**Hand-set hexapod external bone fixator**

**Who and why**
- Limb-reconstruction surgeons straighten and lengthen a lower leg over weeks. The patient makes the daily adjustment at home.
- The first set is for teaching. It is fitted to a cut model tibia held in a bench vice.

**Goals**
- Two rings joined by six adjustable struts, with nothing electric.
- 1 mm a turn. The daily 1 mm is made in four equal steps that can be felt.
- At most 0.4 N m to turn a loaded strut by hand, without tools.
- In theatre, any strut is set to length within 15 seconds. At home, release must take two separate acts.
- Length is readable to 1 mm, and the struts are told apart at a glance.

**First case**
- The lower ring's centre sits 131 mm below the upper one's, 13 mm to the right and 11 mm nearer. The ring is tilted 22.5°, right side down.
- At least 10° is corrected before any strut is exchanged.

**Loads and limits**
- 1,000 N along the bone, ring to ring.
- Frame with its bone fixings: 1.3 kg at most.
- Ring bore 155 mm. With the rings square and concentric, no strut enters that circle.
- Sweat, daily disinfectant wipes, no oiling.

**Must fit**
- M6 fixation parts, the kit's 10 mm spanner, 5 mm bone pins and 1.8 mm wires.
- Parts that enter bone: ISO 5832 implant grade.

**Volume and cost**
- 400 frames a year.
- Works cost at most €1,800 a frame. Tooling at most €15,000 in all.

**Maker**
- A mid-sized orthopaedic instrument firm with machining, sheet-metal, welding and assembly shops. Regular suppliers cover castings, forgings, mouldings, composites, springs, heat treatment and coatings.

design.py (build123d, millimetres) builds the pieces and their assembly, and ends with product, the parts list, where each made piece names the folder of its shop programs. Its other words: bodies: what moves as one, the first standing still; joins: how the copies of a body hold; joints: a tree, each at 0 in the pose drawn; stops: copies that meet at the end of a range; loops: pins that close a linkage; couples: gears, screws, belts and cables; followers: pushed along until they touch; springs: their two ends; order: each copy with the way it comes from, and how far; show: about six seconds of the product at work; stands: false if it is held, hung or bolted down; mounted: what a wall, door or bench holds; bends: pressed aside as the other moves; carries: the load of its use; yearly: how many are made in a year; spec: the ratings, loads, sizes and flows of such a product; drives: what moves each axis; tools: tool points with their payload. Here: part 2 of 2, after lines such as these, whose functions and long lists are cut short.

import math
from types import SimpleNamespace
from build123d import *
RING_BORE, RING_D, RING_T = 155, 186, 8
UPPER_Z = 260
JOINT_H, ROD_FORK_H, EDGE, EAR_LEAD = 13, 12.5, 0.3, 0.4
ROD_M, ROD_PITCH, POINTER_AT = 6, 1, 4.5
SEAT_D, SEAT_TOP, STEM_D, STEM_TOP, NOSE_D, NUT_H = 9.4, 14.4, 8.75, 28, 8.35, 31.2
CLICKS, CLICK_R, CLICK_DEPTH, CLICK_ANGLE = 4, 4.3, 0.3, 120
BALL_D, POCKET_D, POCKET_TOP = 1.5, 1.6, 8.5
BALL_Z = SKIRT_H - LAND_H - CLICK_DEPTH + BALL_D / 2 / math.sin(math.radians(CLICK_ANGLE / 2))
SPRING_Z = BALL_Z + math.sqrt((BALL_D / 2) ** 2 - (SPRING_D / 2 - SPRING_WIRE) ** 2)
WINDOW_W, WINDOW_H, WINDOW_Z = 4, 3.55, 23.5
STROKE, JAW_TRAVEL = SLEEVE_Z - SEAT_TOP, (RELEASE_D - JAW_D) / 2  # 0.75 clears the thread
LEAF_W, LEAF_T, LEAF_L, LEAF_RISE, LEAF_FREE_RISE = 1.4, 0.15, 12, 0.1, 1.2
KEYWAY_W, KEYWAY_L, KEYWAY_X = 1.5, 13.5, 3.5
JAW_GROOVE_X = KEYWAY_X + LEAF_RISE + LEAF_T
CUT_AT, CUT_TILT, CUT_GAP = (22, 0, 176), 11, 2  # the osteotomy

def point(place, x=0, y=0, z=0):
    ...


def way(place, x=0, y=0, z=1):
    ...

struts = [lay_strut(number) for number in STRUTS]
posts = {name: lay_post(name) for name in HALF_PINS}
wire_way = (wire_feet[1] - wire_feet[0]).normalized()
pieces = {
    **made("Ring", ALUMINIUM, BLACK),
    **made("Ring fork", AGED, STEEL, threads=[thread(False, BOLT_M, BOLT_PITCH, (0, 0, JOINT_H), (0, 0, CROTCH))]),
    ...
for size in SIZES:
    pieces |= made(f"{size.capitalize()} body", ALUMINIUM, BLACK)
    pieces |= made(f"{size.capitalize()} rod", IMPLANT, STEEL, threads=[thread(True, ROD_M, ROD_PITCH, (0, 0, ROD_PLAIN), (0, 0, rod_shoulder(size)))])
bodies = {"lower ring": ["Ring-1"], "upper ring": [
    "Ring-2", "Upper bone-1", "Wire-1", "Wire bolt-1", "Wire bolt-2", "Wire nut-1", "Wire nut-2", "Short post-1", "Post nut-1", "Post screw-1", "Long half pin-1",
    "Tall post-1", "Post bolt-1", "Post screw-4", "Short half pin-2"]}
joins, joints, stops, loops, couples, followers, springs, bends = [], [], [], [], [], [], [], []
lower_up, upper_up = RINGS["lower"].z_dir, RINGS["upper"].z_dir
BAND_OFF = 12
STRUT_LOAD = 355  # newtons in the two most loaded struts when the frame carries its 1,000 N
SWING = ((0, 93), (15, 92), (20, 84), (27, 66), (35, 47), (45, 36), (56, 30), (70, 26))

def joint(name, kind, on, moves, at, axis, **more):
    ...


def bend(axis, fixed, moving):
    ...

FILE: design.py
def swing(own, other):
    """A pin's range from the pose as drawn, from its own bend and that of the other pin."""
    limit = next(p + (q - p) * (abs(other) - a) / (b - a) for (a, p), (b, q) in zip(SWING, SWING[1:]) if abs(other) <= b)
    return [round(-limit - own), round(limit - own)]


def put(copies, direction, travel):
    return {"put": copies, "from": list(direction), "travel": travel}


for s in struts:
    n, name = s.number, f"strut {s.number}"
    alike = sum(t.size == s.size for t in struts[:n])
    tube, screw = f"{s.size.capitalize()} body-{alike}", f"{s.size.capitalize()} rod-{alike}"
    top = f"Cap-{alike}" if s.size == "extra short" else f"Knob-{sum(t.size != 'extra short' for t in struts[:n])}"
    clip, plate, ends, back = f"{s.colour} band-1", f"Thrust plate-{n}", {"lower": 2 * n - 1, "upper": 2 * n}, way(s.nut, 0, 1, 0)
    balls, coils, leaves = ([f"{piece}-{k}" for k in ends.values()] for piece in ("Detent ball", "Detent spring", "Jaw spring"))
    for end, k in ends.items():
        bodies[f"{name} {end} fork"] = [f"Ring fork-{k}", f"Shoulder bolt-{k}", f"Locking pellet-{k}"]
        bodies[f"{name} {end} block"] = [f"Block-{k}", f"Large pin-{k}", f"Small pin-{k}"]
        joins += [[f"Small pin-{k}", f"Block-{k}", "press"], [f"Locking pellet-{k}", f"Shoulder bolt-{k}", "press"]]
    bodies[f"{name} body"] = [tube, plate]
    bodies[f"{name} rod"] = [screw, f"Rod fork-{n}", f"Rod pin-{n}", f"Pointer-{n}", f"Pointer screw-{n}"]
    bodies[f"{name} nut"] = [f"Nut-{n}", top, f"Wire ring-{n}", *coils, *leaves]
    bodies[f"{name} sleeve"], bodies[f"{name} band"] = [f"Sleeve-{n}", f"Catch ring-{n}"], [clip]
    bodies[f"{name} balls"] = balls
    joins += [[screw, f"Rod fork-{n}", "press"], [f"Rod pin-{n}", f"Rod fork-{n}", "press"], [top, f"Nut-{n}", "press"], [f"Catch ring-{n}", f"Sleeve-{n}", "snap"]]

    foot_block, head_block = s.foot_pin.cross(s.small_pin), s.head_pin.cross(s.small_pin)
    foot_large, foot_small = bend(s.foot_pin, lower_up, foot_block), bend(s.small_pin, foot_block, s.along)
    head_small, head_large = bend(s.small_pin, s.along, head_block), bend(s.head_pin, head_block, upper_up)
    joint(f"{name} lower swivel", "hinge", "lower ring", f"{name} lower fork", s.foot, lower_up)
    joint(f"{name} lower large pin", "hinge", f"{name} lower fork", f"{name} lower block", s.foot, s.foot_pin, range=swing(foot_large, foot_small))
    joint(f"{name} lower small pin", "hinge", f"{name} lower block", f"{name} body", s.foot, s.small_pin, range=swing(foot_small, foot_large))
    joint(f"{name} length", "slide", f"{name} body", f"{name} rod", s.head, s.along, range=list(s.travel))
    joint(f"{name} upper small pin", "hinge", f"{name} rod", f"{name} upper block", s.head, s.small_pin, range=swing(head_small, head_large))
    joint(f"{name} upper large pin", "hinge", f"{name} upper block", f"{name} upper fork", s.head, s.head_pin, range=swing(head_large, head_small))
    if n == 1:
        joint(f"{name} upper swivel", "hinge", f"{name} upper fork", "upper ring", s.head, upper_up)
    else:
        loops += [{"between": [f"{name} upper fork", "upper ring"], "at": list(point(s.forks[1], z=JOINT_H + z)), "axis": list(upper_up)} for z in (1, RING_T - 1)]
    joint(f"{name} nut", "hinge", f"{name} body", f"{name} nut", s.nut.position, -s.along, range=[360 * t / ROD_PITCH for t in s.travel], holds_by=[balls[0], plate])
    couples += [{"follows": f"{name} length", "drive": f"{name} nut", "ratio": ROD_PITCH / 360, "between": [screw, f"Jaw-{k}"]} for k in ends.values()]
    stops += [{"joint": f"{name} length", "at": t, "between": [f"Pointer-{n}", tube]} for t in s.travel]
    joint(f"{name} click", "slide", f"{name} nut", f"{name} balls", point(s.balls[0], z=BALL_Z), s.along, range=[0, 0.25])
    followers.append({"joint": f"{name} click", "between": [balls[0], plate], "toward": -1})
    springs += [{"copy": coil, "from": [f"{name} nut", list(point(place, z=POCKET_TOP))], "to": [f"{name} balls", list(point(place, z=SPRING_Z))]} for coil, place in zip(coils, s.balls)]

    # Quick release: band off, sleeve down, jaws out
    unclipped = {f"{name} band": BAND_OFF}
    joint(f"{name} band", "slide", f"{name} nut", f"{name} band", point(s.nut, z=SEAT_TOP), back, range=[0, BAND_OFF], comes_out=True, holds_by=[clip, f"Nut-{n}"])
    joint(f"{name} sleeve", "slide", f"{name} nut", f"{name} sleeve", point(s.nut, z=WINDOW_Z), -s.along, range=[0, STROKE], after=unclipped, holds_by=[f"Catch ring-{n}", f"Nut-{n}"])
    stops += [{"joint": f"{name} sleeve", "at": 0, "between": [f"Sleeve-{n}", top]}, {"joint": f"{name} sleeve", "at": STROKE, "between": [f"Sleeve-{n}", f"Nut-{n}"]}]
    bends.append([f"Catch ring-{n}", f"Nut-{n}"])
    for k, place, leaf, letter in zip(ends.values(), s.jaws, leaves, "ab"):
        bodies[f"{name} jaw {letter}"] = [f"Jaw-{k}"]
        joint(f"{name} jaw {letter}", "slide", f"{name} nut", f"{name} jaw {letter}", point(place, JAW_GROOVE_X), way(place, 1, 0, 0), range=[0, JAW_TRAVEL],
              after={**unclipped, f"{name} sleeve": STROKE})
        springs.append({"copy": leaf, "from": [f"{name} nut", list(point(place, KEYWAY_X, 0, -LEAF_L / 2))], "to": [f"{name} jaw {letter}", list(point(place, JAW_GROOVE_X))]})

    # The nut is built skirt up: its wire ring keeps plate, balls and springs in until the body's neck is pushed through it.
    # The sleeve goes on before the rod, while a gripper pinches both jaws.
    nut_steps = [{"put": [f"Nut-{n}"]}, put(coils, -s.along, 15), put(balls, -s.along, 15), put([plate], -s.along, 15), {"put": [f"Wire ring-{n}"], "in_place": "opened"},
                 *[put([copy], way(place, 1, 0, 0), 10) for k, place, leaf in zip(ends.values(), s.jaws, leaves) for copy in (leaf, f"Jaw-{k}")],
                 {"group": f"sleeve {n}", "steps": [{"put": [f"Sleeve-{n}"]}, {"put": [f"Catch ring-{n}"], "in_place": "opened"}]},
                 put([f"@sleeve {n}"], s.along, 20), put([top], s.along, 15)]
    rod_steps = [{"put": [screw]}, put([f"Rod fork-{n}"], s.along, 15), put([f"Rod pin-{n}"], -s.small_pin, 15)]
    steps = [*nut_steps, put([tube], -s.along, 15), {"group": f"rod {n}", "steps": rod_steps}, put([f"@rod {n}"], s.along, 130),
             put([f"Pointer-{n}"], s.small_pin, 15), put([f"Pointer screw-{n}"], -s.along, 90), put([clip], back, 15)]
    for k, place, block_at, out in zip(ends.values(), s.forks, s.blocks, (-s.along, s.along)):
        steps += [{"group": f"joint {k}", "steps": [{"put": [f"Ring fork-{k}"]}, put([f"Block-{k}"], -way(place), 15), put([f"Large pin-{k}"], way(block_at), 15)]},
                  put([f"@joint {k}"], out, 25), put([f"Small pin-{k}"], way(block_at, 0, -1, 0), 15)]
    s.steps = steps
    s.bolts = [{"group": f"bolt {k}", "steps": [{"put": [f"Shoulder bolt-{k}"]}, put([f"Locking pellet-{k}"], way(place, 1, 0, 0), 5)]} for k, place in zip(ends.values(), s.forks)]

clamps = {name: ("Tall post-1", "Post bolt-1") if name == "B" else (f"Short post-{k}", f"Post nut-{k}") for k, name in enumerate("ACDB", 1)}


def fit_posts(ring):
    return [put([copy], way(posts[name].place) * side, 25) for name in clamps if posts[name].ring == ring for copy, side in zip(clamps[name], (1, -1))]


order = [{"put": ["Ring-1"]}, *fit_posts("lower")]
for s in struts:
    order += [{"group": f"strut {s.number}", "steps": s.steps}, put([f"@strut {s.number}"], lower_up, 200), s.bolts[0], put([f"@bolt {2 * s.number - 1}"], -lower_up, 25)]
order += [{"group": "upper ring", "steps": [{"put": ["Ring-2"]}, *fit_posts("upper")]}, put(["@upper ring"], upper_up, 30)]
for s in struts:
    order += [s.bolts[1], put([f"@bolt {2 * s.number}"], upper_up, 25)]
order += [put(["Lower bone-1"], -lower_up, 120), put(["Upper bone-1"], upper_up, 130)]
for k, (name, pin) in enumerate(zip(clamps, ("Long half pin-1", "Long half pin-2", "Short half pin-1", "Short half pin-2")), 1):
    order += [put([pin], way(posts[name].pin), 120), put([f"Post screw-{k}"], way(posts[name].place), 12)]
order += [put(["Wire bolt-1", "Wire bolt-2"], upper_up, 25), put(["Wire-1"], -wire_way, 200), put(["Wire nut-1", "Wire nut-2"], -upper_up, 12)]

# The correction: the upper fragment is drawn away, then tilted about the outer side of the cut, then turned about its own axis
HINGE = (48, -12, 171)


def prescription(lift, tilt, twist):
    """The turn of each nut, to the nearest click, that takes the upper ring there."""
    move = Pos(0, 0, lift) * Pos(HINGE) * Rot(0, tilt, 0) * Pos(HINGE).inverse() * Pos(CUT_AT) * Rot(0, 0, twist) * Pos(CUT_AT).inverse()
    return {f"strut {s.number} nut": round((((move * Pos(s.head)).position - s.foot).length - s.length) / ROD_PITCH * CLICKS) * 360 / CLICKS for s in struts}


product = {
    "name": "Hexapod external bone fixator",
    "yearly": 400,
    "pieces": pieces, "bodies": bodies, "joins": joins, "joints": joints, "stops": stops, "loops": loops, "couples": couples, "followers": followers, "springs": springs,
    "bends": bends, "order": order,
    "show": [{"move": prescription(*pose), "seconds": seconds} for pose, seconds in (((4, 0, 0), 1), ((4, 11, 0), 2), ((7, 9, 5), 1.5), ((0, 0, 0), 1.5))],
    "drives": [],  # the patient holds a strut's body and turns its nut by hand: 0.33 N m at 355 N, as jaws and thrust plate have a nickel-PTFE dry film
    # The rating is the frame's, from ring to ring. The two lower pins of the teaching set-up yield from 250 N, and a limb that is walked on gets more wires and pins
    "tools": [{"on": "Ring-2", "at": [0, 0, UPPER_Z], "payload_kg": 100}],
    "carries": [{"on": ["Ring-2"], "newtons": 1000}],
    "stands": False, "mounted": ["Ring-1"],  # the ring hangs by its half pins on the lower bone, which a vice holds
    "spec": {
        "grams": 1150 + 100,
        "work": [{"drive": f"strut {s.number} nut", "by": "finger", "out": f"strut {s.number} length", "travel": round(s.travel[1] - s.travel[0]), "newtons": STRUT_LOAD} for s in struts],
        "loads": [{"on": "Ring-2", "newtons": 1000, "way": [0, 0, -1], "at": [0, 0, UPPER_Z]}],
    },
}
